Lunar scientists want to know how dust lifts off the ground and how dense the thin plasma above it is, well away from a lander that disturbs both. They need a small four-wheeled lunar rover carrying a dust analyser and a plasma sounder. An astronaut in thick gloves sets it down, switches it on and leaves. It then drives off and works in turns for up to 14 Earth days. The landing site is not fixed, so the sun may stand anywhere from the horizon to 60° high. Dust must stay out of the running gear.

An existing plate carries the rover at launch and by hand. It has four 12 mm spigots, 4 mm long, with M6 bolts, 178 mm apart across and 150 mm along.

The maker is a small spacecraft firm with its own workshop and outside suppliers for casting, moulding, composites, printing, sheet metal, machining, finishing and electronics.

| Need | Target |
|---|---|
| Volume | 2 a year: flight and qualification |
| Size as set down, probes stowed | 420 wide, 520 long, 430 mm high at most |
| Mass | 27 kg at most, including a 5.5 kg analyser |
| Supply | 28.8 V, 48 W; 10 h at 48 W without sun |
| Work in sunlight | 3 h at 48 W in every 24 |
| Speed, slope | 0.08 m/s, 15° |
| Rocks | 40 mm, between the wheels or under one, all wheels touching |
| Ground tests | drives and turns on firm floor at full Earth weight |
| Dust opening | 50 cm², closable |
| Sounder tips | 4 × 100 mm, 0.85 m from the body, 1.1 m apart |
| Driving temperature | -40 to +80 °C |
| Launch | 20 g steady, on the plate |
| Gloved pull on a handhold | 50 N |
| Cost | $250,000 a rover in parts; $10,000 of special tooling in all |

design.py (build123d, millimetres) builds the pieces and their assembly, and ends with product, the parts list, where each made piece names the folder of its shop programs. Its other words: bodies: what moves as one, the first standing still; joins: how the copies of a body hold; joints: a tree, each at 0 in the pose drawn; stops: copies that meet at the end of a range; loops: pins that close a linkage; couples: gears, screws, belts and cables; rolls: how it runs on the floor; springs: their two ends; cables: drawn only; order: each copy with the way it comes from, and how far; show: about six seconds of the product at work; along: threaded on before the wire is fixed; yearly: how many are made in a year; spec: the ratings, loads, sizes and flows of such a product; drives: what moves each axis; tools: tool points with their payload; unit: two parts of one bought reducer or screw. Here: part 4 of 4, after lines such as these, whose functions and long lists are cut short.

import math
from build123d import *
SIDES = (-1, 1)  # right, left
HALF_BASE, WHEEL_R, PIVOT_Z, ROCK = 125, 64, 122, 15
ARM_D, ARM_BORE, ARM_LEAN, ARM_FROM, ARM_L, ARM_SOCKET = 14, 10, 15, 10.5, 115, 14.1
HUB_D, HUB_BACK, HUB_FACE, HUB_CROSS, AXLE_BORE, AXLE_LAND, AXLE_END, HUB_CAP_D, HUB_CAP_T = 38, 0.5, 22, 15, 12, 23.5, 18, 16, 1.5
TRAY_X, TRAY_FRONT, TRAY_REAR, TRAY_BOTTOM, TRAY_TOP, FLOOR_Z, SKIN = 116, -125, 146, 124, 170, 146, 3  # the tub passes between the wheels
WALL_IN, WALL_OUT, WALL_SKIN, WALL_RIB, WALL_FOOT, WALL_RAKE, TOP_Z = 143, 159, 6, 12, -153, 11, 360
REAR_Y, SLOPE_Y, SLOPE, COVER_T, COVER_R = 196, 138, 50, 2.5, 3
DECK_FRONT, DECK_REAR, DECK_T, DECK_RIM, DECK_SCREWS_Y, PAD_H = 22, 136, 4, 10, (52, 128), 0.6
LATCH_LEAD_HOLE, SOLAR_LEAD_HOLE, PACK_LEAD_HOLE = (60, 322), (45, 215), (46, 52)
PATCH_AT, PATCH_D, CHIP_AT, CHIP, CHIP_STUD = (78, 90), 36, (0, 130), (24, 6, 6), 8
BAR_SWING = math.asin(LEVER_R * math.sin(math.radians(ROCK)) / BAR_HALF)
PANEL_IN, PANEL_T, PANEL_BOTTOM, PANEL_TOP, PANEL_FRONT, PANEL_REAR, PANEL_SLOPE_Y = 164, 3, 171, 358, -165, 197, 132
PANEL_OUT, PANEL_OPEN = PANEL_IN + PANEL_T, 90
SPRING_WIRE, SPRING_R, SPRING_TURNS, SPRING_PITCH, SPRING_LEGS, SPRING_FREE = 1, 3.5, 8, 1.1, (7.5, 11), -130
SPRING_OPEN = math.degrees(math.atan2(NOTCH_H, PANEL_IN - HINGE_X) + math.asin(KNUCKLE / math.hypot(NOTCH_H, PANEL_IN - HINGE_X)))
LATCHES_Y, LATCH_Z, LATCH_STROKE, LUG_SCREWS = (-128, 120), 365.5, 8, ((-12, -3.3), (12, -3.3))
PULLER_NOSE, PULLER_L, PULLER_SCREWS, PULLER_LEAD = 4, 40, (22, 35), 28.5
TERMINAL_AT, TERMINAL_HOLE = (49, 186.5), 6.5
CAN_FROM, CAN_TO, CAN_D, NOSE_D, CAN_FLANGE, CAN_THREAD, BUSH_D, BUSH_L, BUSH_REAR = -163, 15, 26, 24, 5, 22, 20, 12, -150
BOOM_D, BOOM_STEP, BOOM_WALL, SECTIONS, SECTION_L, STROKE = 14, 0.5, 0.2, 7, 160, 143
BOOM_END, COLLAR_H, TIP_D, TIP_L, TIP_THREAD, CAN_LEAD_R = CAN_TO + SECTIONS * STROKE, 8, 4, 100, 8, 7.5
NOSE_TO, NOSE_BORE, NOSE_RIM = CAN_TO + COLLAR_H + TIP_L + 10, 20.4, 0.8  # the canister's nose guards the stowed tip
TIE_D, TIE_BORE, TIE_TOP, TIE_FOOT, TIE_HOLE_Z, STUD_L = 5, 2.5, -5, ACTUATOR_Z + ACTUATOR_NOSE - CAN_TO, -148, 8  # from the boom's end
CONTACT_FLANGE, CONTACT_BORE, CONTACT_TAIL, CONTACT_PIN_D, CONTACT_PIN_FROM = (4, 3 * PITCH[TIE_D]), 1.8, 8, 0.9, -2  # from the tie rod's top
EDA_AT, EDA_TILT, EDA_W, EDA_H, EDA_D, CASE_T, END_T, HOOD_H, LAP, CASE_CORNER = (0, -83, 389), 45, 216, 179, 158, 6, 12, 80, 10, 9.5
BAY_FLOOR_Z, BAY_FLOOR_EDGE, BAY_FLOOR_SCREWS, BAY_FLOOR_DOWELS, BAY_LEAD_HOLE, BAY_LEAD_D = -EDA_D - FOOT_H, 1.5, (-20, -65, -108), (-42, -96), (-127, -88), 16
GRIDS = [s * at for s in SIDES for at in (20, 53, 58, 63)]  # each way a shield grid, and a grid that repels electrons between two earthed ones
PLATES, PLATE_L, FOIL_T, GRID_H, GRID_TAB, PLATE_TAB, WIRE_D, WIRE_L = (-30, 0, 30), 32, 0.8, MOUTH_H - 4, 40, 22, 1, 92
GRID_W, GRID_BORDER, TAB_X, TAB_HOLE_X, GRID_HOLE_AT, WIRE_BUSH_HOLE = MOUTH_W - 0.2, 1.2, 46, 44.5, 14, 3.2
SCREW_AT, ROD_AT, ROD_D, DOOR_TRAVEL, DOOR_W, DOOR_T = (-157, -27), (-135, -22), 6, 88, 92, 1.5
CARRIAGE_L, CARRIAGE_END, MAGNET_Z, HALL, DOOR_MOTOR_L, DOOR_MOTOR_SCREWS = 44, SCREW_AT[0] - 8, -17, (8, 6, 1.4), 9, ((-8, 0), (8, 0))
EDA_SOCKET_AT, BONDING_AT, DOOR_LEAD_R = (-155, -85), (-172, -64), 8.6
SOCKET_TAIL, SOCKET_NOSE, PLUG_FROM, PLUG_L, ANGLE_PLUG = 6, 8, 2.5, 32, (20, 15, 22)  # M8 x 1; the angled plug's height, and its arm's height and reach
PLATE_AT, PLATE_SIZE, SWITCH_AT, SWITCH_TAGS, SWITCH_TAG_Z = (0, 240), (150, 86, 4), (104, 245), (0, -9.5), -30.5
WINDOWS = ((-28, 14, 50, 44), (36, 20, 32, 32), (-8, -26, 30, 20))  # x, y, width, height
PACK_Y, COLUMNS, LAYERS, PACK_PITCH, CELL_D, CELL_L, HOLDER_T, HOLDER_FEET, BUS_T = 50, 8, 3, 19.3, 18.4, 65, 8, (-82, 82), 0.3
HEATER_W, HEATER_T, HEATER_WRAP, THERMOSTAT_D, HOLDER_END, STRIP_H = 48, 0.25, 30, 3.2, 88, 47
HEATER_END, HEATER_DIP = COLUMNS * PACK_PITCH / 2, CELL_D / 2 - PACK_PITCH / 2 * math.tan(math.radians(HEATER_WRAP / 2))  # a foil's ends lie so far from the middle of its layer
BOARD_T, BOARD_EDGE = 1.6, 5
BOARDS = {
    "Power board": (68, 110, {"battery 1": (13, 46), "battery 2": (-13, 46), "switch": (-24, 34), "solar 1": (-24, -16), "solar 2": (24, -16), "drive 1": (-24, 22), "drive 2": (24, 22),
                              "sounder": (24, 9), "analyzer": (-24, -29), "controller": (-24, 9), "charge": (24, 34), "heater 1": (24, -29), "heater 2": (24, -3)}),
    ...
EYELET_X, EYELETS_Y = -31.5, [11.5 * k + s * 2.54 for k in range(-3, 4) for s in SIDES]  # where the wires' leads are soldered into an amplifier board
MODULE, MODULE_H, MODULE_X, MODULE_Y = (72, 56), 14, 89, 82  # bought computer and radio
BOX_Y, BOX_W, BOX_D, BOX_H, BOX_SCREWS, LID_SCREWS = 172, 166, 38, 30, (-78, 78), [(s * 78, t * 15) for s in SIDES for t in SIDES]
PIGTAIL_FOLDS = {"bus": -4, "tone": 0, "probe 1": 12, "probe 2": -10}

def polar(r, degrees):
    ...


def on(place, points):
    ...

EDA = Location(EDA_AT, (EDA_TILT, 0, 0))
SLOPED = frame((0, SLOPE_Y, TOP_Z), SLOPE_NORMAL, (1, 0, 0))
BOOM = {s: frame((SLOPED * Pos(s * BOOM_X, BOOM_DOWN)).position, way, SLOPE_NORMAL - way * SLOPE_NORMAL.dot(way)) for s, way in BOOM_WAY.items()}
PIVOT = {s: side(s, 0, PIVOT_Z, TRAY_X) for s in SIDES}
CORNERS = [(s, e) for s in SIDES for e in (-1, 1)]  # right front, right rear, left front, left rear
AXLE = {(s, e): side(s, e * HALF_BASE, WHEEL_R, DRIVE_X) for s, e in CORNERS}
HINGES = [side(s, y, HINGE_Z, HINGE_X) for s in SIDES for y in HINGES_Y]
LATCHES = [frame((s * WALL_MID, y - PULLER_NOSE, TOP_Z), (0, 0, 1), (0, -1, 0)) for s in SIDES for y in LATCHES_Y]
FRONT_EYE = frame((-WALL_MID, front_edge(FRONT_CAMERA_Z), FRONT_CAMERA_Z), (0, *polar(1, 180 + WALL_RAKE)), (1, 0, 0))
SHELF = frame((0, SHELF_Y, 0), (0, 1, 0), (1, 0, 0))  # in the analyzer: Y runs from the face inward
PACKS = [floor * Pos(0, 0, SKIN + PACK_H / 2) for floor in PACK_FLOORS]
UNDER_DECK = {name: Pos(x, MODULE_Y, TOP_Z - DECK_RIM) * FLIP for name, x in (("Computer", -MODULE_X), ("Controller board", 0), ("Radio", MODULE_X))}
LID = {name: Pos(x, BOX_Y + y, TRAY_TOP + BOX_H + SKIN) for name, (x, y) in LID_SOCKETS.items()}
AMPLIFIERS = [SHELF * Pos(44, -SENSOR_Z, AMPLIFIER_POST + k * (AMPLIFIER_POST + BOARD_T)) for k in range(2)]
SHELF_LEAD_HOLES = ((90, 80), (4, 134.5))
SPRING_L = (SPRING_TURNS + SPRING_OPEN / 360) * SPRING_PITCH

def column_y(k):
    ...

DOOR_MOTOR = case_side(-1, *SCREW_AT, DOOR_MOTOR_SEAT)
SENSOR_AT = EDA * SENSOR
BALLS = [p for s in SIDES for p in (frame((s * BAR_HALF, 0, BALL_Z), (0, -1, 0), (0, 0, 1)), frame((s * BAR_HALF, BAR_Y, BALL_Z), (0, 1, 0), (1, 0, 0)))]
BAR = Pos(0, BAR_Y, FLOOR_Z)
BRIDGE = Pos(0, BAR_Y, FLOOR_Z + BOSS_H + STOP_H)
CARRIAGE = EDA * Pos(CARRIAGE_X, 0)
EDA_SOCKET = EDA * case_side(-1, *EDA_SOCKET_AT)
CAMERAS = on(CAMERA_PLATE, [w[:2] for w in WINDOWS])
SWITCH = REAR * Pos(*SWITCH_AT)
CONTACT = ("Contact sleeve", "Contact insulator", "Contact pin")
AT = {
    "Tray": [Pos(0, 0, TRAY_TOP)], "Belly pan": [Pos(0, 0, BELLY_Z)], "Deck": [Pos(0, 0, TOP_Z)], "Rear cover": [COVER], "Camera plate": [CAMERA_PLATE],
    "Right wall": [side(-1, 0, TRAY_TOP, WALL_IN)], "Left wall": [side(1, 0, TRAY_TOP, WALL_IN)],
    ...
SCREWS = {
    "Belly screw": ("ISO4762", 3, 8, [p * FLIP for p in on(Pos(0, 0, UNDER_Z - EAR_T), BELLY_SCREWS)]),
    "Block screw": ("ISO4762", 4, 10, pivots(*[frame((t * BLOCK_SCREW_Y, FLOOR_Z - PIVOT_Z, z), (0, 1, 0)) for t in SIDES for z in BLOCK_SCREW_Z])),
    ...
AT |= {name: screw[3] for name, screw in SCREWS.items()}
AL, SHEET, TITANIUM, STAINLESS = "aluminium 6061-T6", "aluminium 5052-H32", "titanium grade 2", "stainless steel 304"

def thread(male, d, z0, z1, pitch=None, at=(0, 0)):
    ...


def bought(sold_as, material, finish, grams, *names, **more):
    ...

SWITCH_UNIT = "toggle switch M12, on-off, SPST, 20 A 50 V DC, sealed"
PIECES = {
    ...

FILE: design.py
    **bought("S-band and wireless LAN radio module, 5 V 5 W", "aluminium", "#c9b26a aluminium", 95, "Radio"),
    **bought("camera module 5 MP, 5 V 0.5 W", "aluminium", "black plastic", 18, "Camera"), **bought("hazard camera module 2 MP, 5 V 0.3 W", "aluminium", "#66727c aluminium", 7, "Front camera"),
    **{name: bought(f"coated glass window {w} x {h} x 1.5", "glass", "#1f8a58 plastic", round(w * h * 0.0037, 1), "")[""] for name, (_, _, w, h) in zip(("Large window", "Square window", "Small window"), WINDOWS)},
    **bought(SWITCH_UNIT, "bakelite", "black plastic", 21, "Switch", threads=[thread(True, 12, -COVER_T, 8)]), **bought(SWITCH_UNIT, "brass", "chrome", 4, "Switch lever"),
    **bought("panel nut M12 x 1, 14 across flats", "brass", "nickel", 1.3, "Switch nut", threads=[thread(False, 12, 0, 2.5)]),
    **bought("S-band patch antenna 36 mm", "ceramic", "#92958f plastic", 5, "Patch antenna"), "Antenna nut": {"bought": "ISO4035 M5", "material": STAINLESS, "finish": "stainless steel"},
    **bought("on-metal inverted-F antenna 24 x 6 x 6 for wireless LAN, 2.4 GHz, matched to 50 ohm on a ground plane, M5 stud, with coaxial lead", "brass", "#6a6a68 plastic", 3, "Chip antenna",
             threads=[thread(True, 5, 0, -CHIP_STUD)]),
}


def copies(name, share=0, of=1):
    """The names of a piece's copies, or of one equal share of them."""
    count = len(AT[name]) // of
    return [f"{name}-{k + 1}" for k in range(share * count, (share + 1) * count)]


def among(share, of, *names):
    return [copy for name in names for copy in copies(name, share, of)]


def point(place, *local):
    return [round(v, 3) for v in (place * Pos(*local or (0, 0, 0))).position]


def way(place, *local):
    return [round(v, 5) for v in (place * Pos(*local or (0, 0, 1))).position - place.position]


# Bodies and joints
HAND = ("right", "left")
WHEELS = [f"{hand} {end} wheel" for hand in HAND for end in ("front", "rear")]
LATCH_NAMES = [f"{hand} {end} latch" for hand in HAND for end in ("front", "rear")]
STAGES = [[f"{hand} boom {k}" for k in range(1, SECTIONS + 1)] for hand in HAND]
BODIES = {"frame": ["Tray-1"], "bar": among(0, 1, "Differential bar", "Bar shaft", "Bar inner ring", "Bar circlip", "Bar screw", "Bar magnet") + [f"{n}-{k}" for n in ("Rod end ball", "Ball screw") for k in (2, 4)],
          "door": among(0, 1, "Analyzer door", "Door carriage", "Door nut", "Door magnet", "Door fixing screw"), "door screw": ["Door screw-1"], "switch": ["Switch lever-1"]}
JOINTS, JOINS, STOP_LIST, LOOPS, DRIVES, SPRINGS = [], [], [], [], [], []
for i, (s, hand) in enumerate(zip(SIDES, HAND)):
    rocker, link, panel = f"{hand} rocker", f"{hand} link", f"{hand} panel"
    BODIES[rocker] = among(i, 2, "Rocker hub", "Hub cap", "Rocker arm", "Pivot inner ring", "Preload nut", "Rocker lever", "Lever screw", "Drive elbow", "Arm screw", "Elbow screw", "Drive housing", "Gearmotor",
                           "Motor screw", "Bearing carrier", "Wheel outer ring", "Wheel spacer", "Seal case", "Lip seal", "Felt ring", "Arm bush") + [f"Rod end ball-{2 * i + 1}", f"Ball screw-{2 * i + 1}", f"Long grommet-{i + 1}"]
    BODIES[link] = among(i, 2, "Rod end", "Link rod", "Link nut")
    BODIES[panel] = among(i, 2, "Side panel", "Cell string", "Panel terminal", "Hinge leaf", "Leaf screw", "Latch lug", "Lug screw", "Panel grip", "Grip screw")
    JOINTS += [{"name": rocker, "type": "hinge", "on": "frame", "moves": rocker, "at": point(PIVOT[s]), "axis": [1, 0, 0], "range": [-ROCK, ROCK]},
               {"name": link, "type": "ball", "on": rocker, "moves": link, "at": point(BALLS[2 * i]), "axis": [0, 1, 0], "range": {"tilt": [-20, 20], "lean": [-20, 20], "turn": [-5, 5]}},
               {"name": panel, "type": "hinge", "on": "frame", "moves": panel, "at": point(HINGES[2 * i]), "axis": [0, s, 0], "range": [0, PANEL_OPEN],
                "after": {name: LATCH_STROKE for name in LATCH_NAMES[2 * i:2 * i + 2]}, "holds_by": [f"Latch pin-{2 * i + 1}", f"Latch lug-{2 * i + 1}"]}]
    LOOPS += [{"between": [link, "bar"], "type": "ball", "at": point(BALLS[2 * i + 1]), "axis": [0, 0, 1]}]
    STOP_LIST += [{"joint": panel, "at": PANEL_OPEN, "between": [f"Hinge leaf-{4 * i + 1}", f"Hinge clevis-{2 * i + 1}"]},
                  {"joint": panel, "at": 0, "between": [f"Latch lug-{2 * i + 1}", f"{hand.title()} wall-1"]}]
    for k, stage in enumerate(STAGES[i], 1):
        BODIES[stage] = [f"Boom section {k}-{i + 1}"] + (among(i, 2, "Tip collar", "Probe tip", "Tie rod", "Tie bolt", *CONTACT) if k == SECTIONS else [])
        JOINTS += [{"name": stage, "type": "slide", "on": STAGES[i][k - 2] if k > 1 else "frame", "moves": stage, "at": point(BOOM[s], 0, 0, CAN_TO + (k - 1) * STROKE), "axis": way(BOOM[s]),
                    "range": [-STROKE, 0], "holds_by": [f"Boom section {k}-{i + 1}", f"Boom section {k - 1}-{i + 1}"]}]
    JOINS += [[f"Hub cap-{i + 1}", f"Rocker hub-{i + 1}", "glue"], [f"Tip collar-{i + 1}", f"Boom section {SECTIONS}-{i + 1}", "glue"], [f"Stop pad-{i + 1}", f"Stop post-{i + 1}", "glue"],
              [f"Electrode insulator-{i + 1}", f"Sensor wall-{i + 1}", "glue"], [f"Axle gasket-{i + 1}", f"Pivot block-{i + 1}", "glue"]]
    JOINS += [[bush, f"{other}-{i + 1}", "glue"] for bush in copies("Boom insulator", i, 2) for other in ("Boom canister", "Boom section 0")]
    JOINS += [[copy, f"Side panel-{i + 1}", "glue"] for copy in among(i, 2, "Cell string", "Panel terminal")]
    JOINS += [[dowel, f"Pivot block-{i + 1}", "press"] for dowel in copies("Block dowel", i, 2)]
    JOINS += [[bush, f"Electrode insulator-{i + 1}", "press"] for bush in copies("Wire bush", i, 2)]
    JOINS += [[foil, f"Electrode insulator-{i + 1}", "glue"] for foil in copies("Grid") + copies("Deflection plate")]
    JOINS += [[dowel, host, "press"] for dowel, host in zip(copies("Bay dowel")[i::2], ["Bay wall-1"] * 2 + ["Bay floor-1"] * 2)]
    JOINS += [[f"Wall dowel-{i + 1}", "Right wall-1", "press"], [f"Deck dowel-{i + 1}", "Bay wall-1", "press"], [f"Hall switch-{i + 1}", "Analyzer tub-1", "glue"]]
for i, (corner, wheel) in enumerate(zip(CORNERS, WHEELS)):
    n, hand, latch = i + 1, HAND[i // 2], LATCH_NAMES[i]
    BODIES[wheel] = among(i, 4, "Wheel", "Wheel screw", "Wheel hub", "Hub plug", "Wheel inner ring", "Wheel shim", "Shaft circlip", "Gearmotor shaft")
    BODIES[latch] = [f"Latch pin-{n}"]
    JOINTS += [{"name": wheel, "type": "hinge", "on": f"{hand} rocker", "moves": wheel, "at": point(AXLE[corner]), "axis": [1, 0, 0]},
               {"name": latch, "type": "slide", "on": "frame", "moves": latch, "at": point(AT["Latch pin"][i]), "axis": [0, -1, 0], "range": [0, LATCH_STROKE]}]
    DRIVES += [{"joint": wheel, "by": [f"Gearmotor-{n}", f"Gearmotor shaft-{n}"], "rated": 1.5, "peak": 3.8, "speed": 90},  # 7.7 and 19 mN m x 406 x 0.49; 15 rpm, 0.1 m/s
               {"joint": latch, "by": [f"Pin puller-{n}", f"Latch pin-{n}"], "rated": 45, "peak": 45, "speed": 20}]
    JOINS += [[f"Rocker arm-{n}", f"Rocker hub-{i // 2 + 1}", "weld"], [f"Rocker arm-{n}", f"Drive elbow-{n}", "glue"],  # a TIG fillet of 2 all round, under argon
              [f"Hinge pin-{n}", f"Hinge clevis-{n}", "press"], [f"Arm bush-{n}", f"Rocker arm-{n}", "glue"], [f"Seal case-{n}", f"Bearing carrier-{n}", "press"]]
    spring = AT["Hinge spring"][i]
    tip = Vector(*polar(SPRING_R, SPRING_OPEN - 90), SPRING_L / 2) + Vector(*polar(SPRING_LEGS[1], SPRING_OPEN))
    SPRINGS += [{"copy": f"Hinge spring-{n}", "from": ["frame", point(spring, -SPRING_LEGS[0], -SPRING_R, -SPRING_L / 2)], "to": [f"{hand} panel", point(spring, *tip)]}]
BAR_RANGE = round(math.degrees(BAR_SWING), 1)
JOINTS += [{"name": "bar", "type": "hinge", "on": "frame", "moves": "bar", "at": point(BAR), "axis": [0, 0, 1], "range": [-BAR_RANGE, BAR_RANGE]},
           {"name": "door", "type": "slide", "on": "frame", "moves": "door", "at": point(CARRIAGE, 0, *ROD_AT), "axis": [1, 0, 0], "range": [-DOOR_TRAVEL, 0]},
           {"name": "door screw", "type": "hinge", "on": "frame", "moves": "door screw", "at": point(EDA * DOOR_MOTOR), "axis": [1, 0, 0]},
           {"name": "switch", "type": "hinge", "on": "frame", "moves": "switch", "at": point(AT["Switch lever"][0]), "axis": way(SWITCH, 1, 0, 0), "range": [0, 24], "holds_by": ["Switch lever-1", "Switch-1"]}]
STOP_LIST += [{"joint": "bar", "at": s * BAR_RANGE, "between": ["Differential bar-1", f"Stop pad-{i + 1}"]} for i, s in enumerate(SIDES)]
# The wipers drag 10 N at most (2 x 980 mm2 x 35 kPa x 0.15), and 18 N with what that cocks the carriage on its rod
DRIVES += [{"joint": "door", "by": ["Door motor-1", "Door screw-1"], "rated": 50, "peak": 80, "speed": 0.6}]  # 3 and 4.5 mN m x 16 x 0.6, on a lead of 1 at 0.3; 600 rpm
JOINS += [["Bar magnet-1", "Bar shaft-1", "glue"], ["Door nut-1", "Door carriage-1", "glue"], ["Door rod-1", "Analyzer tub-1", "glue"],
          ["Motor cap-1", "Analyzer tub-1", "glue"], ["Radiator plate-1", "Analyzer hood-1", "glue"], ["Patch antenna-1", "Deck-1", "glue"],
          *[[f"{size} window-1", "Camera plate-1", "glue"] for size in ("Large", "Square", "Small")]]
JOINS += [[sleeve, host, "glue"] for sleeve, host in zip(copies("Lead sleeve"), ["Right wall-1"] * 2 + ["Left wall-1"] * 2 + copies("Canister cap") + ["Right wall-1"])]
JOINS += [[mesh, grid, "solder"] for mesh, grid in zip(copies("Grid mesh"), copies("Grid"))]
JOINS += [[wire, bush, "press"] for wire, bush in zip(copies("Wire electrode"), copies("Wire bush", 1, 2))]
JOINS += [["Bay gasket-1", "Tray-1", "glue"], ["Bay gasket-2", "Bay wall-1", "glue"], ["Door magnet-1", "Door carriage-1", "glue"],
          ["Door wiper-1", "Aperture frame-1", "glue"], ["Door wiper-2", "Sensor shelf-1", "glue"], ["Door wiper-2", "Sensor lid-1", "glue"]]
for i in range(len(PACKS)):
    strips = [f"Terminal strip-{2 * i + 1}", *copies("Bus strip", i, 2), f"Terminal strip-{2 * i + 2}"]
    JOINS += [[cell, strip, "weld"] for k in range(COLUMNS) for cell in copies("Cell", COLUMNS * i + k, 2 * COLUMNS) for strip in strips[k:k + 2]]  # spot welds
    JOINS += [[cell, holder, "glue"] for cell in copies("Cell", i, 2) for holder in copies("Cell holder", i, 2)]  # toughened epoxy, 460 mm2 at each end of a cell
    JOINS += [[heater, cell, "glue"] for j, heater in enumerate(copies("Battery heater", i, 2)) for cell in copies("Cell", i, 2)[j::LAYERS]]


# Order of assembly
def put(names, direction=None, travel=30, **more):
    names = [names] if isinstance(names, str) else names
    return {"put": names, **({"from": direction, "travel": travel} if direction else {}), **more}


def each(name, share=0, of=1, sense=1, travel=None):
    """The copies come along their own z; those that come the same way, in one step."""
    steps = {}
    for copy in copies(name, share, of):
        steps.setdefault(tuple(way(AT[name][int(copy.rpartition("-")[2]) - 1], 0, 0, sense)), []).append(copy)
    return [put(names, list(direction), travel or (SCREWS[name][2] + 6 if name in SCREWS else 30)) for direction, names in steps.items()]


def group(name, *steps):
    return {"group": name, "steps": list(steps)}


def bearing(where, n, direction, travel):
    return put([f"{where} inner ring-{n}", f"{where} outer ring-{n}"], direction, travel)


def drive_steps(i):
    n, s = i + 1, CORNERS[i][0]
    out, inward = [s, 0, 0], [-s, 0, 0]
    return [group(f"carrier {n}", put(f"Bearing carrier-{n}"), bearing("Wheel", 2 * n, inward, 30), put(f"Wheel spacer-{n}", inward), bearing("Wheel", 2 * n - 1, inward, 30),
                  put(f"Felt ring-{n}", out), put([f"Seal case-{n}", f"Lip seal-{n}"], out), put(f"Wheel hub-{n}", out), put(f"Wheel shim-{n}", inward), put(f"Shaft circlip-{n}", inward), put(f"Hub plug-{n}", out)),
            group(f"drive {n}", put(f"Drive housing-{n}"), put([f"Gearmotor-{n}", f"Gearmotor shaft-{n}"], inward, 80), *each("Motor screw", i, 4), put(f"@carrier {n}", out))]


def rocker_steps(i):
    n, s = i + 1, SIDES[i]
    out, inward, arms = [s, 0, 0], [-s, 0, 0], (2 * i, 2 * i + 1)
    return [*drive_steps(arms[0]), *drive_steps(arms[1]),
            group(f"block {n}", put(f"Pivot block-{n}"), put(copies("Block dowel", i, 2), [0, 0, 1]), bearing("Pivot", 2 * n, inward, 55), put(f"Pivot spacer-{n}", inward, 50),
                  bearing("Pivot", 2 * n - 1, inward, 30), put(f"Bore circlip-{n}", inward)),
            group(f"rocker {n}", put(f"Rocker hub-{n}"), *each("Rocker arm", i, 2), *each("Arm bush", i, 2), *[put(f"Drive elbow-{k + 1}", way(AT["Rocker arm"][k])) for k in arms], *each("Arm screw", i, 2),
                  *[put(f"@drive {k + 1}", out) for k in arms], *each("Elbow screw", i, 2), put(f"Hub cap-{n}", out), put(f"Pivot seal-{n}", inward, 70), put(f"@block {n}", inward, 70),
                  put(f"Preload nut-{n}", inward), put(f"Axle gasket-{n}", inward), put(f"Rocker lever-{n}", inward), *each("Lever screw", i, 2), put(f"Long grommet-{n}", inward)),
            put(f"@rocker {n}", [0, 0, -1], 70), *each("Block screw", i, 2)]


def link_steps(i):
    end = lambda k: [f"Rod end-{2 * i + k}", f"Rod end ball-{2 * i + k}"]
    return [group(f"link {i + 1}", put(f"Link rod-{i + 1}"), *each("Link nut", i, 2, -1), put(end(1), [0, -1, 0]), put(end(2), [0, 1, 0])), put(f"@link {i + 1}", [0, 0, 1]), *each("Ball screw", i, 2)]


def boom_steps(i):
    n, ahead = i + 1, way(BOOM[SIDES[i]])
    back = [-v for v in ahead]
    return [put(f"Boom seat-{n}", way(SLOPED, 0, 0, -1)), *each("Seat screw", i, 2),
            group(f"tip {n}", put(f"Tie rod-{n}"), put(among(i, 2, *CONTACT), ahead), put(f"Tip collar-{n}", ahead), put(f"Probe tip-{n}", ahead), put(f"Tie bolt-{n}", back)),
            group(f"boom {n}", put(f"Boom canister-{n}"), put(f"Boom insulator-{2 * n - 1}", back), put(f"Boom insulator-{2 * n}", ahead, NOSE_TO),
                  put([f"Boom section {k}-{n}" for k in range(SECTIONS + 1)], ahead, NOSE_TO + SECTION_L), put(f"@tip {n}", ahead, 10 - TIE_FOOT), put(f"Canister cap-{n}", back), put(f"Lead sleeve-{4 + n}", back)),
            put(f"@boom {n}", back, 1160), *each("Canister screw", i, 2)]

def battery_steps(i, floor):
    n, along = i + 1, way(PACKS[i], 1, 0, 0)
    layers = [step for j, heater in enumerate(copies("Battery heater", i, 2)) for step in (put(copies("Cell", i, 2)[j::LAYERS], along), put(heater, ABOVE))]
    return [group(f"pack {n}", put(f"Cell holder-{2 * n - 1}"), *layers, put(f"Cell holder-{2 * n}", along), *each("Bus strip", i, 2), *each("Terminal strip", i, 2),
                  *each("Pack cover", i, 2), *each("Pack cover screw", i, 2), *each("Battery board", i, 2), *each("Battery board screw", i, 2)),
            group(f"battery {n}", put(floor), put(f"@pack {n}", ABOVE, 65), *each("Holder screw", i, 2))]


def wall_group(i):
    """With its pin pullers, so that their leads are inside before the body is closed."""
    wall = f"{HAND[i].title()} wall"
    sleeves = [step for k in ((0, 1, 6), (2, 3))[i] for step in each("Lead sleeve", k, 7)]
    own = [*each("Wall dowel"), *each("Front camera"), *each("Front camera screw")] if i == 0 else []
    return group(wall, put(f"{wall}-1"), *each("Wall grommet", i, 2), *sleeves, *own, *each("Drive standoff", i, 2), *each("Drive board", i, 2), *each("Drive board screw", i, 2),
                 *[put([f"Pin puller-{k}", f"Latch pin-{k}"], ABOVE) for k in (2 * i + 1, 2 * i + 2)], *each("Puller screw", i, 2))


def panel_steps(i):
    n, s, steps = i + 1, SIDES[i], []
    for k in (2 * n - 1, 2 * n):
        steps += [group(f"hinge {k}", put(f"Hinge clevis-{k}"), put(f"Hinge spring-{k}", [s, 0, 0]), put(f"Hinge pin-{k}", [0, 1, 0], 50),
                        put(f"Hinge leaf-{2 * k - 1}", [0, -s, 0]), put(f"Hinge leaf-{2 * k}", [0, s, 0])), put(f"@hinge {k}", [s, 0, 0])]
    return steps + [*each("Clevis screw", i, 2),
                    group(f"panel {n}", put(f"Side panel-{n}"), *[step for k in range(4) for step in each("Cell string", 4 * i + k, 8)], *each("Panel terminal", i, 2), *each("Panel grip", i, 2, -1), *each("Grip screw", i, 2)),
                    put(f"@panel {n}", [0, 0, 1]), *each("Leaf screw", i, 2), put(copies("Latch lug", i, 2), path=[[0, LATCH_STROKE, 0], [0, 0, 30]]), *each("Lug screw", i, 2)]


RIGHT, LEFT, ABOVE, BELOW = [-1, 0, 0], [1, 0, 0], [0, 0, 1], [0, 0, -1]
UP_FACE, OUT_OF_FACE = way(EDA, 0, 1, 0), way(EDA)
ORDER = [
    put("Tray-1"), *each("Tray grommet"), *rocker_steps(0), *rocker_steps(1),
    group("post", put("Bar post-1"), bearing("Bar", 2, BELOW, 20), bearing("Bar", 1, BELOW, 20)), put("@post", ABOVE), *each("Post screw"),
    group("bar", put("Differential bar-1"), put("Bar shaft-1", ABOVE), *each("Bar screw"), put("Bar magnet-1", ABOVE)), put("@bar", ABOVE), put("Bar circlip-1", BELOW),
    *link_steps(0), *link_steps(1), *each("Stop post"), *each("Stop pad"),
    group("bridge", put("Sensor bridge-1"), put("Angle sensor-1", BELOW), *each("Angle sensor screw")), put("@bridge", ABOVE), *each("Bridge screw"),
    *battery_steps(0, "Belly pan-1"), put("@battery 1", BELOW, 65), *each("Belly screw"), *each("Power board"), *each("Power board screw"),
    group("lid", put("Sounder lid-1"), put(copies("Instrument socket")[1:] + copies("Probe socket"), ABOVE)),  # their pigtails are plugged with the lid held 60 over the box
    group("sounder", put("Sounder box-1"), *each("Sounder board"), *each("Sounder board screw"), put("@lid", ABOVE), *each("Box lid screw")), put("@sounder", ABOVE), *each("Box screw"),
    *each("Battery standoff"), *each("Battery standoff screw"), *battery_steps(1, "Battery shelf-1"), put("@battery 2", ABOVE), *each("Battery shelf screw"), *each("Sounder plug"), *each("Probe plug"),
    *[group(f"sensor wall {i + 1}", put(f"Electrode insulator-{i + 1}"), *each("Wire bush", i, 2), *each("Sensor wall", i, 2)) for i in range(2)],
    *[group(f"grid {k + 1}", put(f"Grid-{k + 1}"), *each("Grid mesh", k, len(GRIDS))) for k in range(len(GRIDS))],
    group("sensor", put("Sensor shelf-1"), put(["Long grommet-3", "Long grommet-4"], UP_FACE), put("@sensor wall 1", UP_FACE), *[put(f"@grid {k + 1}", LEFT) for k in range(len(GRIDS))],
          put(copies("Deflection plate"), LEFT), put("@sensor wall 2", LEFT), *each("Sensor wall screw"),
          put(copies("Wire electrode"), LEFT, 95), *each("Sensor lid"), *each("Sensor lid screw"), *each("Door wiper", 1, 2), *each("Amplifier standoff", 0, 2), *each("Amplifier board", 0, 2), *each("Amplifier standoff", 1, 2),
          *each("Amplifier board", 1, 2), *each("Amplifier board screw"), *each("Analyzer standoff"), *each("Analyzer board"), *each("Analyzer board screw")),
    group("door", put("Door carriage-1"), *each("Door magnet", sense=-1), *each("Analyzer door"), *each("Door fixing screw")), group("mouth", put("Aperture frame-1"), *each("Door wiper", 0, 2, -1)),
    group("analyzer", put("Analyzer tub-1"), *each("Hall switch", travel=110), *each("Bonding screw"), put("@door", UP_FACE, 110), put("Door rod-1", LEFT, EDA_W), put(["Door motor-1", "Door screw-1", "Door nut-1"], RIGHT, 125), *each("Door motor screw"),
          *each("Motor cap"), put("Instrument socket-1", RIGHT), put("@sensor", UP_FACE, 70), *each("Shelf screw"), put("Analyzer hood-1", UP_FACE, 80), *each("Lap screw"),
          put("@mouth", OUT_OF_FACE), *each("Frame screw"), *each("Radiator plate")),
    group("bay", put("Bay floor-1"), *each("Bay dowel", 1, 2), *each("Bay grommet"), *each("Analyzer foot"), put("@analyzer", OUT_OF_FACE), *each("Foot screw"), *each("Analyzer plug", travel=10)),
    group("bay wall", put("Bay wall-1"), *each("Bay dowel", 0, 2), *each("Deck dowel"), *each("Bay gasket", 1, 2)),
    wall_group(0), put("@Right wall", ABOVE), *each("Wall screw", 0, 2), *each("Bay gasket", 0, 2), put("@bay wall", path=[[4, 0, 0], [0, 0, 110]]), put(copies("Bay screw")[:2], RIGHT, 20),
    put("@bay", path=[[4, 0, 0], way(EDA, 0, 0, 260)]), put(copies("Bay screw")[2:5], RIGHT, 20), wall_group(1), put("@Left wall", LEFT, 50), *each("Bay screw", 1, 2), *each("Wall screw", 1, 2),
    group("cameras", put("Camera plate-1"), *each("Camera", sense=-1), *each("Camera screw"), *[each(f"{size} window")[0] for size in ("Large", "Square", "Small")], *each("Panel socket")),
    group("rear", put("Rear cover-1"), put("@cameras", [0, 1, 0]), *each("Plate screw"), *each("Switch guard"), *each("Guard screw"), put(["Switch-1", "Switch lever-1"], [0, -1, 0], 35), put("Switch nut-1", [0, 1, 0]),
          *boom_steps(0), *boom_steps(1), *each("Release actuator", sense=-1, travel=10)),
    put("@rear", way(SLOPED), 170), *each("Cover screw"),
    group("deck", put("Deck-1"), *[each(name)[0] for name in UNDER_DECK], *each("Deck board screw"), *each("Patch antenna"), *each("Chip antenna"), *each("Antenna nut")), put("@deck", ABOVE), *each("Deck screw"), *each("Deck side screw"),
    *panel_steps(0), *panel_steps(1), *each("Wheel", travel=60), *each("Wheel screw"),
]

# Supply rails
#   battery bus 28.8 V (24 to 33.6), 7 A fuse a pack: two packs of 294 Wh -> their cut-off boards -> power board -> crew switch, 20 A, which cuts every drive -> a fuse for each branch
#   solar 16.8 V, 1 A a face (13.7 V at 95 C): each panel's terminal -> diode -> boost charger on the power board, 33.2 V -> the batteries' side of the crew switch
#     the charger feeds itself, so it starts with flat packs and with the switch off; the rear socket charges through it from an 18 V, 2 A ground supply
#     its own thermistor window, fed by the panels too, stops it unless both packs are between 5 and 44 C, whatever the switch and the controllers do
#   a lit face gives 11 to 12 W; parked, with computer and radio off, the rover takes 2 W; the batteries carry 30 to 48 W for 12 to 20 hours, so it works in turns
#     under a low sun the panels stay latched upright; they are let down only where the sun stands over 30 degrees, and only one of them where it will sink below 20
#     for each hour at 48 W the rover parks for 2.8 hours, to shed its heat through the deck
#   28.8 V, 0.6 A, fuse 1 A: power board -> three heater foils in each battery, each under its own thermostat; with the switch off, the panels feed them: 16.8 V, 0.35 A, fuse 500 mA
#   28.8 V, 1.6 A, fuse 2.5 A: power board -> each drive board;  0.5 A, fuse 1 A: -> analyzer;  0.1 A, fuse 0.5 A: -> sounder;  0.7 A, fuse 2 A: -> controller
#   release 28.8 V, 1 A, fuse 2 A: power board -> controller; dead until a hardware timer has run 10 minutes from switching on and the power board's own controller agrees
#   5 V, 3 A, switched: controller's converter -> computer, radio, cameras and angle sensor;  3.3 V, 0.1 A: a regulator on each board;  12 V: the controller's gate drivers;  +-12 V: the sounder's amplifiers
#   ground: plated mounting holes join it to the tray at the power board, to the deck at the controller, to the sounder's box, and to the analyzer's shelf and so to the earthed grids; drive and cut-off boards float
# Drivers and inputs
#   4 wheel motors, limited to 0.8 A, with Hall encoders: a three-phase driver each on that side's drive board; lead through the hollow axle and arm; shorted windings brake
#   4 pin pullers and 2 boom releases, 0.5 A: low-side switches with 12 V gate drivers, behind an arming switch on the controller, on the release rail; leads through the walls' pockets
#   differential's angle sensor: controller.  4 cameras, radio, test socket: computer.  2 antennas: radio.  Thermistors: top foils to the power board, bottom foils to their cut-off boards
#   2 booms and 2 probe tips: sounder board; each tip's lead is triaxial and runs inside its boom and tie rod to a coaxial spring contact: core to the tip, inner screen to the rod, as a driven guard
#   door stepper, 0.15 A, its 2 Hall switches, and a bias each for grids and plate: analyzer board.  4 rows of wires: PTFE leads, soldered into guarded eyelets of the amplifier boards; the other grids and plates are earthed
# A lead that passes a closed bush is crimped and tested on the bench, threaded with its bare contacts, and then latched into its keyed housing; the bush is then potted with silicone
# The leads to deck, rear cover and analyzer board have service loops: each is plugged with its part held 130 or more off its place
PLUG_H = BOARD_T + 9


def cable(d, colour, *corners):
    """A lead through corners, each rounded to over three diameters. A body's name puts the corners after it on that body."""
    body, run = "frame", []
    for corner in corners:
        if isinstance(corner, str):
            body = corner
        else:
            run.append((body, corner.position if isinstance(corner, Location) else Vector(corner)))
    ways = [(b[1] - a[1]).normalized() for a, b in zip(run, run[1:])]
    through = [(*run[0], ways[0])]
    for (body, at), before, after in zip(run[1:], ways, ways[1:]):
        back = max(3.15 * d * math.tan(math.radians(before.get_angle(after)) / 2), 0.5)
        through += [(body, at - before * back, before), (body, at + after * back, after)]
    through.append((*run[-1], ways[-1]))
    return {"d": d, "finish": f"{colour} plastic", "through": [[body, [round(v, 2) for v in at], [round(v, 4) for v in to]] for body, at, to in through]}


def plug(board, socket, *rises, copy=0):
    """The corners of a lead that leaves a board's socket."""
    return on(AT[board][copy] * Pos(*BOARDS[board][2][socket]), [(0, 0, PLUG_H + rise) for rise in (0, *rises)])


def power(socket, rise):
    return plug("Power board", socket, rise)[::-1]


def controller(socket, rise):
    return plug("Controller board", socket, rise)[::-1]


def analyzer(socket, rise):
    return plug("Analyzer board", socket, rise)[::-1]


def from_strip(i, s, column, d, colour, lane, socket, pin, rise):
    """A lead that is soldered flat on a strip and runs along a lane of the cover to the pack's board."""
    x, y, end = s * (CELL_L / 2 + BUS_T + d / 2), column_y(column), -HOLDER_END - PLUG_H - rise
    corners = on(PACKS[i], [(x, y, math.copysign(PACK_PITCH / 2, lane)), (x, y, lane), (x, end, lane)])
    return cable(d, colour, *corners, *[p * pin for p in plug("Battery board", socket, rise, copy=i)[::-1]])


def to_boom(i, socket, across, apart):
    """A lead from a plug on the sounder through the sleeve in a canister's cap."""
    s, beside = SIDES[i], Pos(0, 0, apart)
    way_there = on(LID[socket], [(s * apart / 3, 0, PLUG_L), (s * apart / 3, 0, 45 + apart)]) + on(beside, [(s * 76, 150, 252), (s * 92, 134, 254), (s * 92, 60, 254), (s * 70, 36, 230)])
    return *way_there, *on(BOOM[s], [(-CAN_LEAD_R, across, CAN_FROM - 22 + apart), (-CAN_LEAD_R, across, CAN_FROM + 8.5)])


def loop(at, out, across):
    """The corners of a service loop."""
    at = Vector(at)
    return at, at + Vector(out), at + Vector(out) + Vector(across), at + Vector(across)


def from_heater(i, k):
    """A foil's lead, up between the cells and the board and out over its edge."""
    x, z = 11 - 3 * k, (k - 1) * PACK_PITCH + HEATER_DIP
    over = 25.5 + 5 * i
    behind = [(x, -83, z), (x, -83, over)] if k < LAYERS - 1 else [(x, -83, z)] * i
    return on(PACKS[i], [(x, -HEATER_END, z), *behind, (x, -2.5 * k - 94, over)])


def module(name, x, y, drop):
    return on(UNDER_DECK[name] * Pos(x, y, MODULE_H), [(0, 0, drop), (0, 0, 0)])


CABLES, POCKET_X = [], WALL_OUT - 3.5
for i, (s, hand) in enumerate(zip(SIDES, HAND)):
    n, rocker = i + 1, f"{hand} rocker"
    for j, e in enumerate(SIDES):
        k, x, y = 2 * i + j, s * (107 + 4 * j), e * 1.7
        CABLES += [cable(3, "black", *plug("Drive board", f"motor {1 + (s * e < 0)}", 17 - 4 * j, copy=i), (x, 36 - 8 * j, 204 + 4 * j), (s * 41, y, 202 + 5 * j), (s * 41, y, PIVOT_Z), rocker, (s * (TRAY_X + HUB_CROSS + 1), y, PIVOT_Z),
                         *on(AT["Rocker arm"][k], [(0, 0, 12), (0, 0, ARM_L + 6.6)]))]
        puller, (y, z) = LATCHES[k] * Pos(PULLER_LEAD, 0), LATCH_LEAD_HOLE
        CABLES += [cable(1.6, "white", puller, puller * Pos(0, 0, -22), (s * POCKET_X, puller.position.Y - e * 8, 331), (s * POCKET_X, y + e * 11, z + 1), (s * POCKET_X, y + e * 1.5, z + 1),
                         (s * 128, y + e * 1.5, z + 1), (s * 128, y + e * 4, 272), (s * 114, y + e * 4, 272), (s * 114, y + e * 4, 318), *controller(f"latch {k + 1}", 21))]
    terminal, (y, z) = TERMINAL_AT, SOLAR_LEAD_HOLE
    CABLES += [cable(2.2, "red", f"{hand} panel", (s * PANEL_IN, *terminal), (s * 155, *terminal), "frame", (s * 156, terminal[0] + 34, z - 22), (s * 156, y + 34, z + 22), (s * 157, y, z + 22), (s * 157, y, z),
                     (s * 125, y, z), (s * 70, -4, 210), *power(f"solar {n}", 26)),
               cable(4, "black", *plug("Drive board", "bus", 16, copy=i), (s * 108, 62, 246), (s * 60, 26, 232), *power(f"drive {n}", 50)),
               cable(1.2, "white", *to_boom(i, f"probe {n}", 0.5, 0), *on(BOOM[s], [(-3.3, 0, CAN_FROM + 15), (-3.3, 0, CAN_FROM + 23)]), STAGES[i][-1],
                     *on(BOOM[s] * Pos(0, 0, BOOM_END), [(-3.3, 0, TIE_HOLE_Z - 8), (-3.3, 0, TIE_HOLE_Z - 1.4), (0, 0, TIE_HOLE_Z + 1.9), (0, 0, TIE_TOP + CONTACT_PIN_FROM)])),
               cable(0.8, "blue", *to_boom(i, "tone", -0.6, 2), *on(BOOM[s], [(-6.2, -0.6, CAN_FROM + 13), (-6.6, -0.6, CAN_TO - SECTION_L)])),
               cable(1.6, "yellow", *on(BOOM[s], [(5.5, 0, CAN_FROM - 11), (13, 0, CAN_FROM - 11)]), (s * 4, 62, 276), (s * 14, 146, 276), (s * 14, 146, 292), (s * 30, 109, 292), *controller(f"boom {n}", 20))]
    for j, colour in enumerate(("red", "black")):
        pole, hole = Pos(2 - 4 * j, 0), Vector(*PACK_LEAD_HOLE) + Vector(0, 4 * j - 2)
        down = [(hole.X, -62, 100 - 4 * j), hole + Vector(0, 0, 100 - 4 * j), hole + Vector(0, 0, 184 + 6 * j)] if i == 0 else [(-106, 54 + 5 * j, 202 - 4 * j)]
        CABLES += [from_strip(i, 1, j * (COLUMNS - 1), 2, colour, -22.5 - 3.7 * j, "cells", pole, 7 + 3 * j),
                   cable(2, colour, *[p * pole for p in plug("Battery board", "output", 13 + 3 * j, copy=i)], *down, *[p * pole for p in power(f"battery {n}", 22 + 6 * j + i * (14 - 12 * j))])]
    CABLES += [from_strip(i, -(-1) ** k, k + 0.5, 0.8, "white", 24.2 + k // 2, f"taps {1 + k % 2}", Pos((-1) ** k * (2 * (k // 2) - 3), 0), 3 + k // 2) for k in range(COLUMNS - 1)]
    CABLES += [cable(2, "red", *on(SWITCH * Pos(0, SWITCH_TAGS[i]), [(0, 0, SWITCH_TAG_Z)]), *loop((-104 - 8 * i, 120 - 4 * i, SWITCH_AT[1] + SWITCH_TAGS[i]), (0, 0, 66), (0, -20, 0)), (-104 - 8 * i, 61, SWITCH_AT[1] + SWITCH_TAGS[i]),
                     *[p * Pos(1.5 - 3 * i, 0) for p in power("switch", 30 - 8 * i)])]
    for k in range(LAYERS):
        onward = [(39 + 2 * k, -2 * k - 47, 132), (39 + 2 * k, -9, 132), (39 + 2 * k, -9, 180 + 2.5 * k)] if i == 0 else [(-2.5 * k - 94, 72, 246), (-2.5 * k - 94, 72, 214 - 2.5 * k), (-50, 14, 210 - 2.5 * k)]
        CABLES += [cable(1.6, "white", *from_heater(i, k), *onward, *[p * Pos(2 - 2 * k, 0) for p in power(f"heater {n}", (18 + 2.5 * k, 42 - 2.5 * k)[i])])]
    CABLES += [cable(0.8, "white", *on(PACKS[i], [(-16, -HEATER_END, HEATER_DIP - PACK_PITCH), (-16, -81, HEATER_DIP - PACK_PITCH), (-16, -81, -25), (-16, -103, -25)]), *plug("Battery board", "sense", 4.4, copy=i)[::-1]),
               cable(0.8, "grey", *on(AT["Hall switch"][i], [(0, HALL[1] / 2, 0.8), (0, 25 + 2 * i, 0.8)]), *on(EDA, [(60 - 2 * i, -163, -44 - 2 * i), (60 - 2 * i, -163, -58 + 2 * i)]),
                     *[p * Pos(1 - 2 * i, 0) for p in analyzer("ends", 24)])]
    amplifier, hole = EDA * AMPLIFIERS[i], EDA * SHELF * Pos(SHELF_LEAD_HOLES[0][0], SHELF_LEAD_HOLES[0][1] + s * 1.7)
    CABLES += [cable(3, "grey", amplifier * Pos(35, 0, 4), amplifier * Pos(46, s * 1.7, 4), hole * Pos(0, 0, -45), *analyzer(f"amplifier {n}", 17))]
    for j, at in enumerate((43, 31)[::-s]):
        CABLES += [cable(0.6, "brown", *on(SENSOR_AT, [(WIRE_L / 2, s * at, 20 * i - 20), (WIRE_L / 2 + 7, s * at, 20 * i - 20)]), *on(amplifier * Pos(EYELET_X, EYELETS_Y[3 + 7 * j]), [(-8, 0, 5), (0, 0, 5), (0, 0, BOARD_T)]))]
for s, up in ((-1, -GRID_HOLE_AT), (0, 0), (1, -GRID_HOLE_AT)):  # front grid, middle plate, rear grid
    hole = EDA * SHELF * Pos(*SHELF_LEAD_HOLES[1]) * Pos(0, s * 2)
    CABLES += [cable(1.2, "yellow", *on(SENSOR_AT, [(x, s * GRIDS[-2], up) for x in (TAB_X, TAB_X + 8)]), *on(hole, [(0, 0, 12 + 3 * abs(s - 0.3)), (0, 0, -42)]), *[p * Pos(0, -s * 2) for p in analyzer("bias", 14)])]
for at, up, edge in [(at, GRID_HOLE_AT, 34 if abs(at) == 20 else 24) for at in GRIDS if abs(at) != GRIDS[-2]] + [(0, s * 30, s * 34) for s in SIDES]:  # earth straps, soldered to the plated wall
    CABLES += [cable(0.5, "green", *on(SENSOR_AT, [(TAB_X, at, up), (TAB_X + 2, at, up), (TAB_X + 2, at, edge)]))]
for k, (name, place) in enumerate(LID.items()):  # pigtails of 100 or more, folded under the sounder's lid
    header, tail = plug("Sounder board", name, 3.7), place * Pos(0, 0, -SOCKET_TAIL)
    fold, level = PIGTAIL_FOLDS[name], header[1].position.Z + 1.6 * (3 - k)
    CABLES += [cable(1, "white", *header, (fold, BOX_Y + 12, level), (fold, BOX_Y - 1, level), tail * Pos(0, 0, -3.7), tail)]
for j, camera in enumerate(CAMERAS):
    CABLES += [cable(2, "grey", *on(camera, [(0, 0, -16), (0, 0, -28 - 2 * j)]), (camera.position.X * 0.6, 158 - 3 * j, 312 - 3 * j),
                     (52 + 4 * j, 118, 312 - 3 * j), (52 + 4 * j, 100 - 6 * j, 312 - 3 * j), *module("Computer", 18, -18 + 6 * j, 24 + 3 * j))]
CABLES += [
    cable(4, "black", *on(EDA_SOCKET, [(ANGLE_PLUG[2] + out, 0, ANGLE_PLUG[1]) for out in (0, 10)]), *on(EDA * Pos(*BAY_LEAD_HOLE), [(0, 0, EDA_SOCKET_AT[1]), (0, 0, -192)]), (-75, -5, 196), *power("analyzer", 18)),
    cable(3, "black", *on(EDA_SOCKET, [(0, 0, -SOCKET_TAIL), (0, 0, -150)]), EDA * Pos(42, -155, -108), *analyzer("bus", 27)),
    cable(1.6, "grey", *on(EDA * DOOR_MOTOR, [(0, DOOR_LEAD_R, 0), (0, DOOR_LEAD_R, -12), (0, 35, -24)]), *on(EDA, [(40, -157, -62), (40, -157, -76)]), *analyzer("door", 29)),
    cable(4, "black", *plug("Controller board", "bus", 42), (-90, 52, 297), (-90, 80, 297), (0, 80, 297), (0, 74, 235), (0, 30, 205), *power("controller", 24)),
    cable(3, "black", *on(LID["bus"], [(0, 0, PLUG_L), (0, 0, 43)]), (98, 158, 246), (98, 150, 208), (100, 45, 200), *power("sounder", 28)),
    cable(3, "red", *on(AT["Panel socket"][0], [(0, 0, -10), (0, 0, -23)]), (104, 174, 232), *loop((104, 124, 236), (0, 0, 70), (0, -24, 0)), (102, 55, 232), *power("charge", 30)),
    cable(2, "grey", *on(AT["Panel socket"][1], [(0, 0, -10), (0, 0, -26)]), (-46, 168, 244), (-44, 150, 302), (48, 132, 302), (48, 104, 302), *module("Computer", 6, -22, 34)),
    cable(1.6, "white", *on(BRIDGE, [(0, -8, -2), (0, -20, -2)]), (7, 68, 215), (9, 68, 296), (95, 72, 296), (95, 52, 296), *controller("angle", 43)),
    cable(1.6, "grey", FRONT_EYE, FRONT_EYE * Pos(0, 0, -20), (-POCKET_X, -135, 300), (-POCKET_X, LATCH_LEAD_HOLE[0] - 16, LATCH_LEAD_HOLE[1] - 1.8), (-POCKET_X, LATCH_LEAD_HOLE[0], LATCH_LEAD_HOLE[1] - 1.8),
          (-134, LATCH_LEAD_HOLE[0], LATCH_LEAD_HOLE[1] - 1.8), (-134, 48, 258), (-120, 48, 258), (-120, 48, 324), *module("Computer", -18, 6, 12)),
    cable(3, "black", *module("Computer", 6, 22, 19)[::-1], *controller("computer", 22)),
    cable(3, "black", *module("Computer", -6, -8, 23)[::-1], *module("Radio", -18, -8, 23)),
    cable(1.8, "brown", (*PATCH_AT, TOP_Z - DECK_RIM), (*PATCH_AT, TOP_Z - 1)),
    cable(1.8, "brown", *on(UNDER_DECK["Radio"], [(-18, -26, 7), (-18, -40, 7)]), (*CHIP_AT, TOP_Z - 17), (*CHIP_AT, TOP_Z - CHIP_STUD)),
]

stowed = lambda at: {stage: at for stages in STAGES for stage in stages}
product = {
    "name": "MAPP lunar rover with dust analyzer and plasma sounder",
    "yearly": 2,  # a flight and a qualification model
    "pieces": PIECES, "bodies": BODIES, "joins": JOINS, "joints": JOINTS, "stops": STOP_LIST, "loops": LOOPS, "springs": SPRINGS, "drives": DRIVES,
    "couples": [{"follows": "door screw", "drive": "door", "ratio": -360, "between": ["Door screw-1", "Door nut-1"], "unit": True}],
    "rolls": {"along": [0, -1, 0], "wheels": [[wheel, f"Wheel-{i + 1}"] for i, wheel in enumerate(WHEELS)]},
    "tools": [{"on": "Bay floor-1", "at": point(EDA, 0, -EDA_H / 2, -EDA_D / 2), "payload_kg": 5.5}],
    "cables": CABLES, "order": ORDER,
    "show": [{"move": {"door": -DOOR_TRAVEL, **stowed(-STROKE)}, "seconds": 1}, {"move": {"roll": 400}, "seconds": 1.5},
             {"move": {"door": 0, **stowed(0)}, "seconds": 1.5}, {"move": {name: LATCH_STROKE for name in LATCH_NAMES}, "seconds": 0.4},
             {"move": {f"{hand} panel": PANEL_OPEN for hand in HAND}, "seconds": 1}],
    "spec": {"grams": 24000, "volts": 28.8, "watts": 48, "mates": [["Tray-1", "M6"]], "hot": dict.fromkeys(copies("Battery heater"), 20)},
}
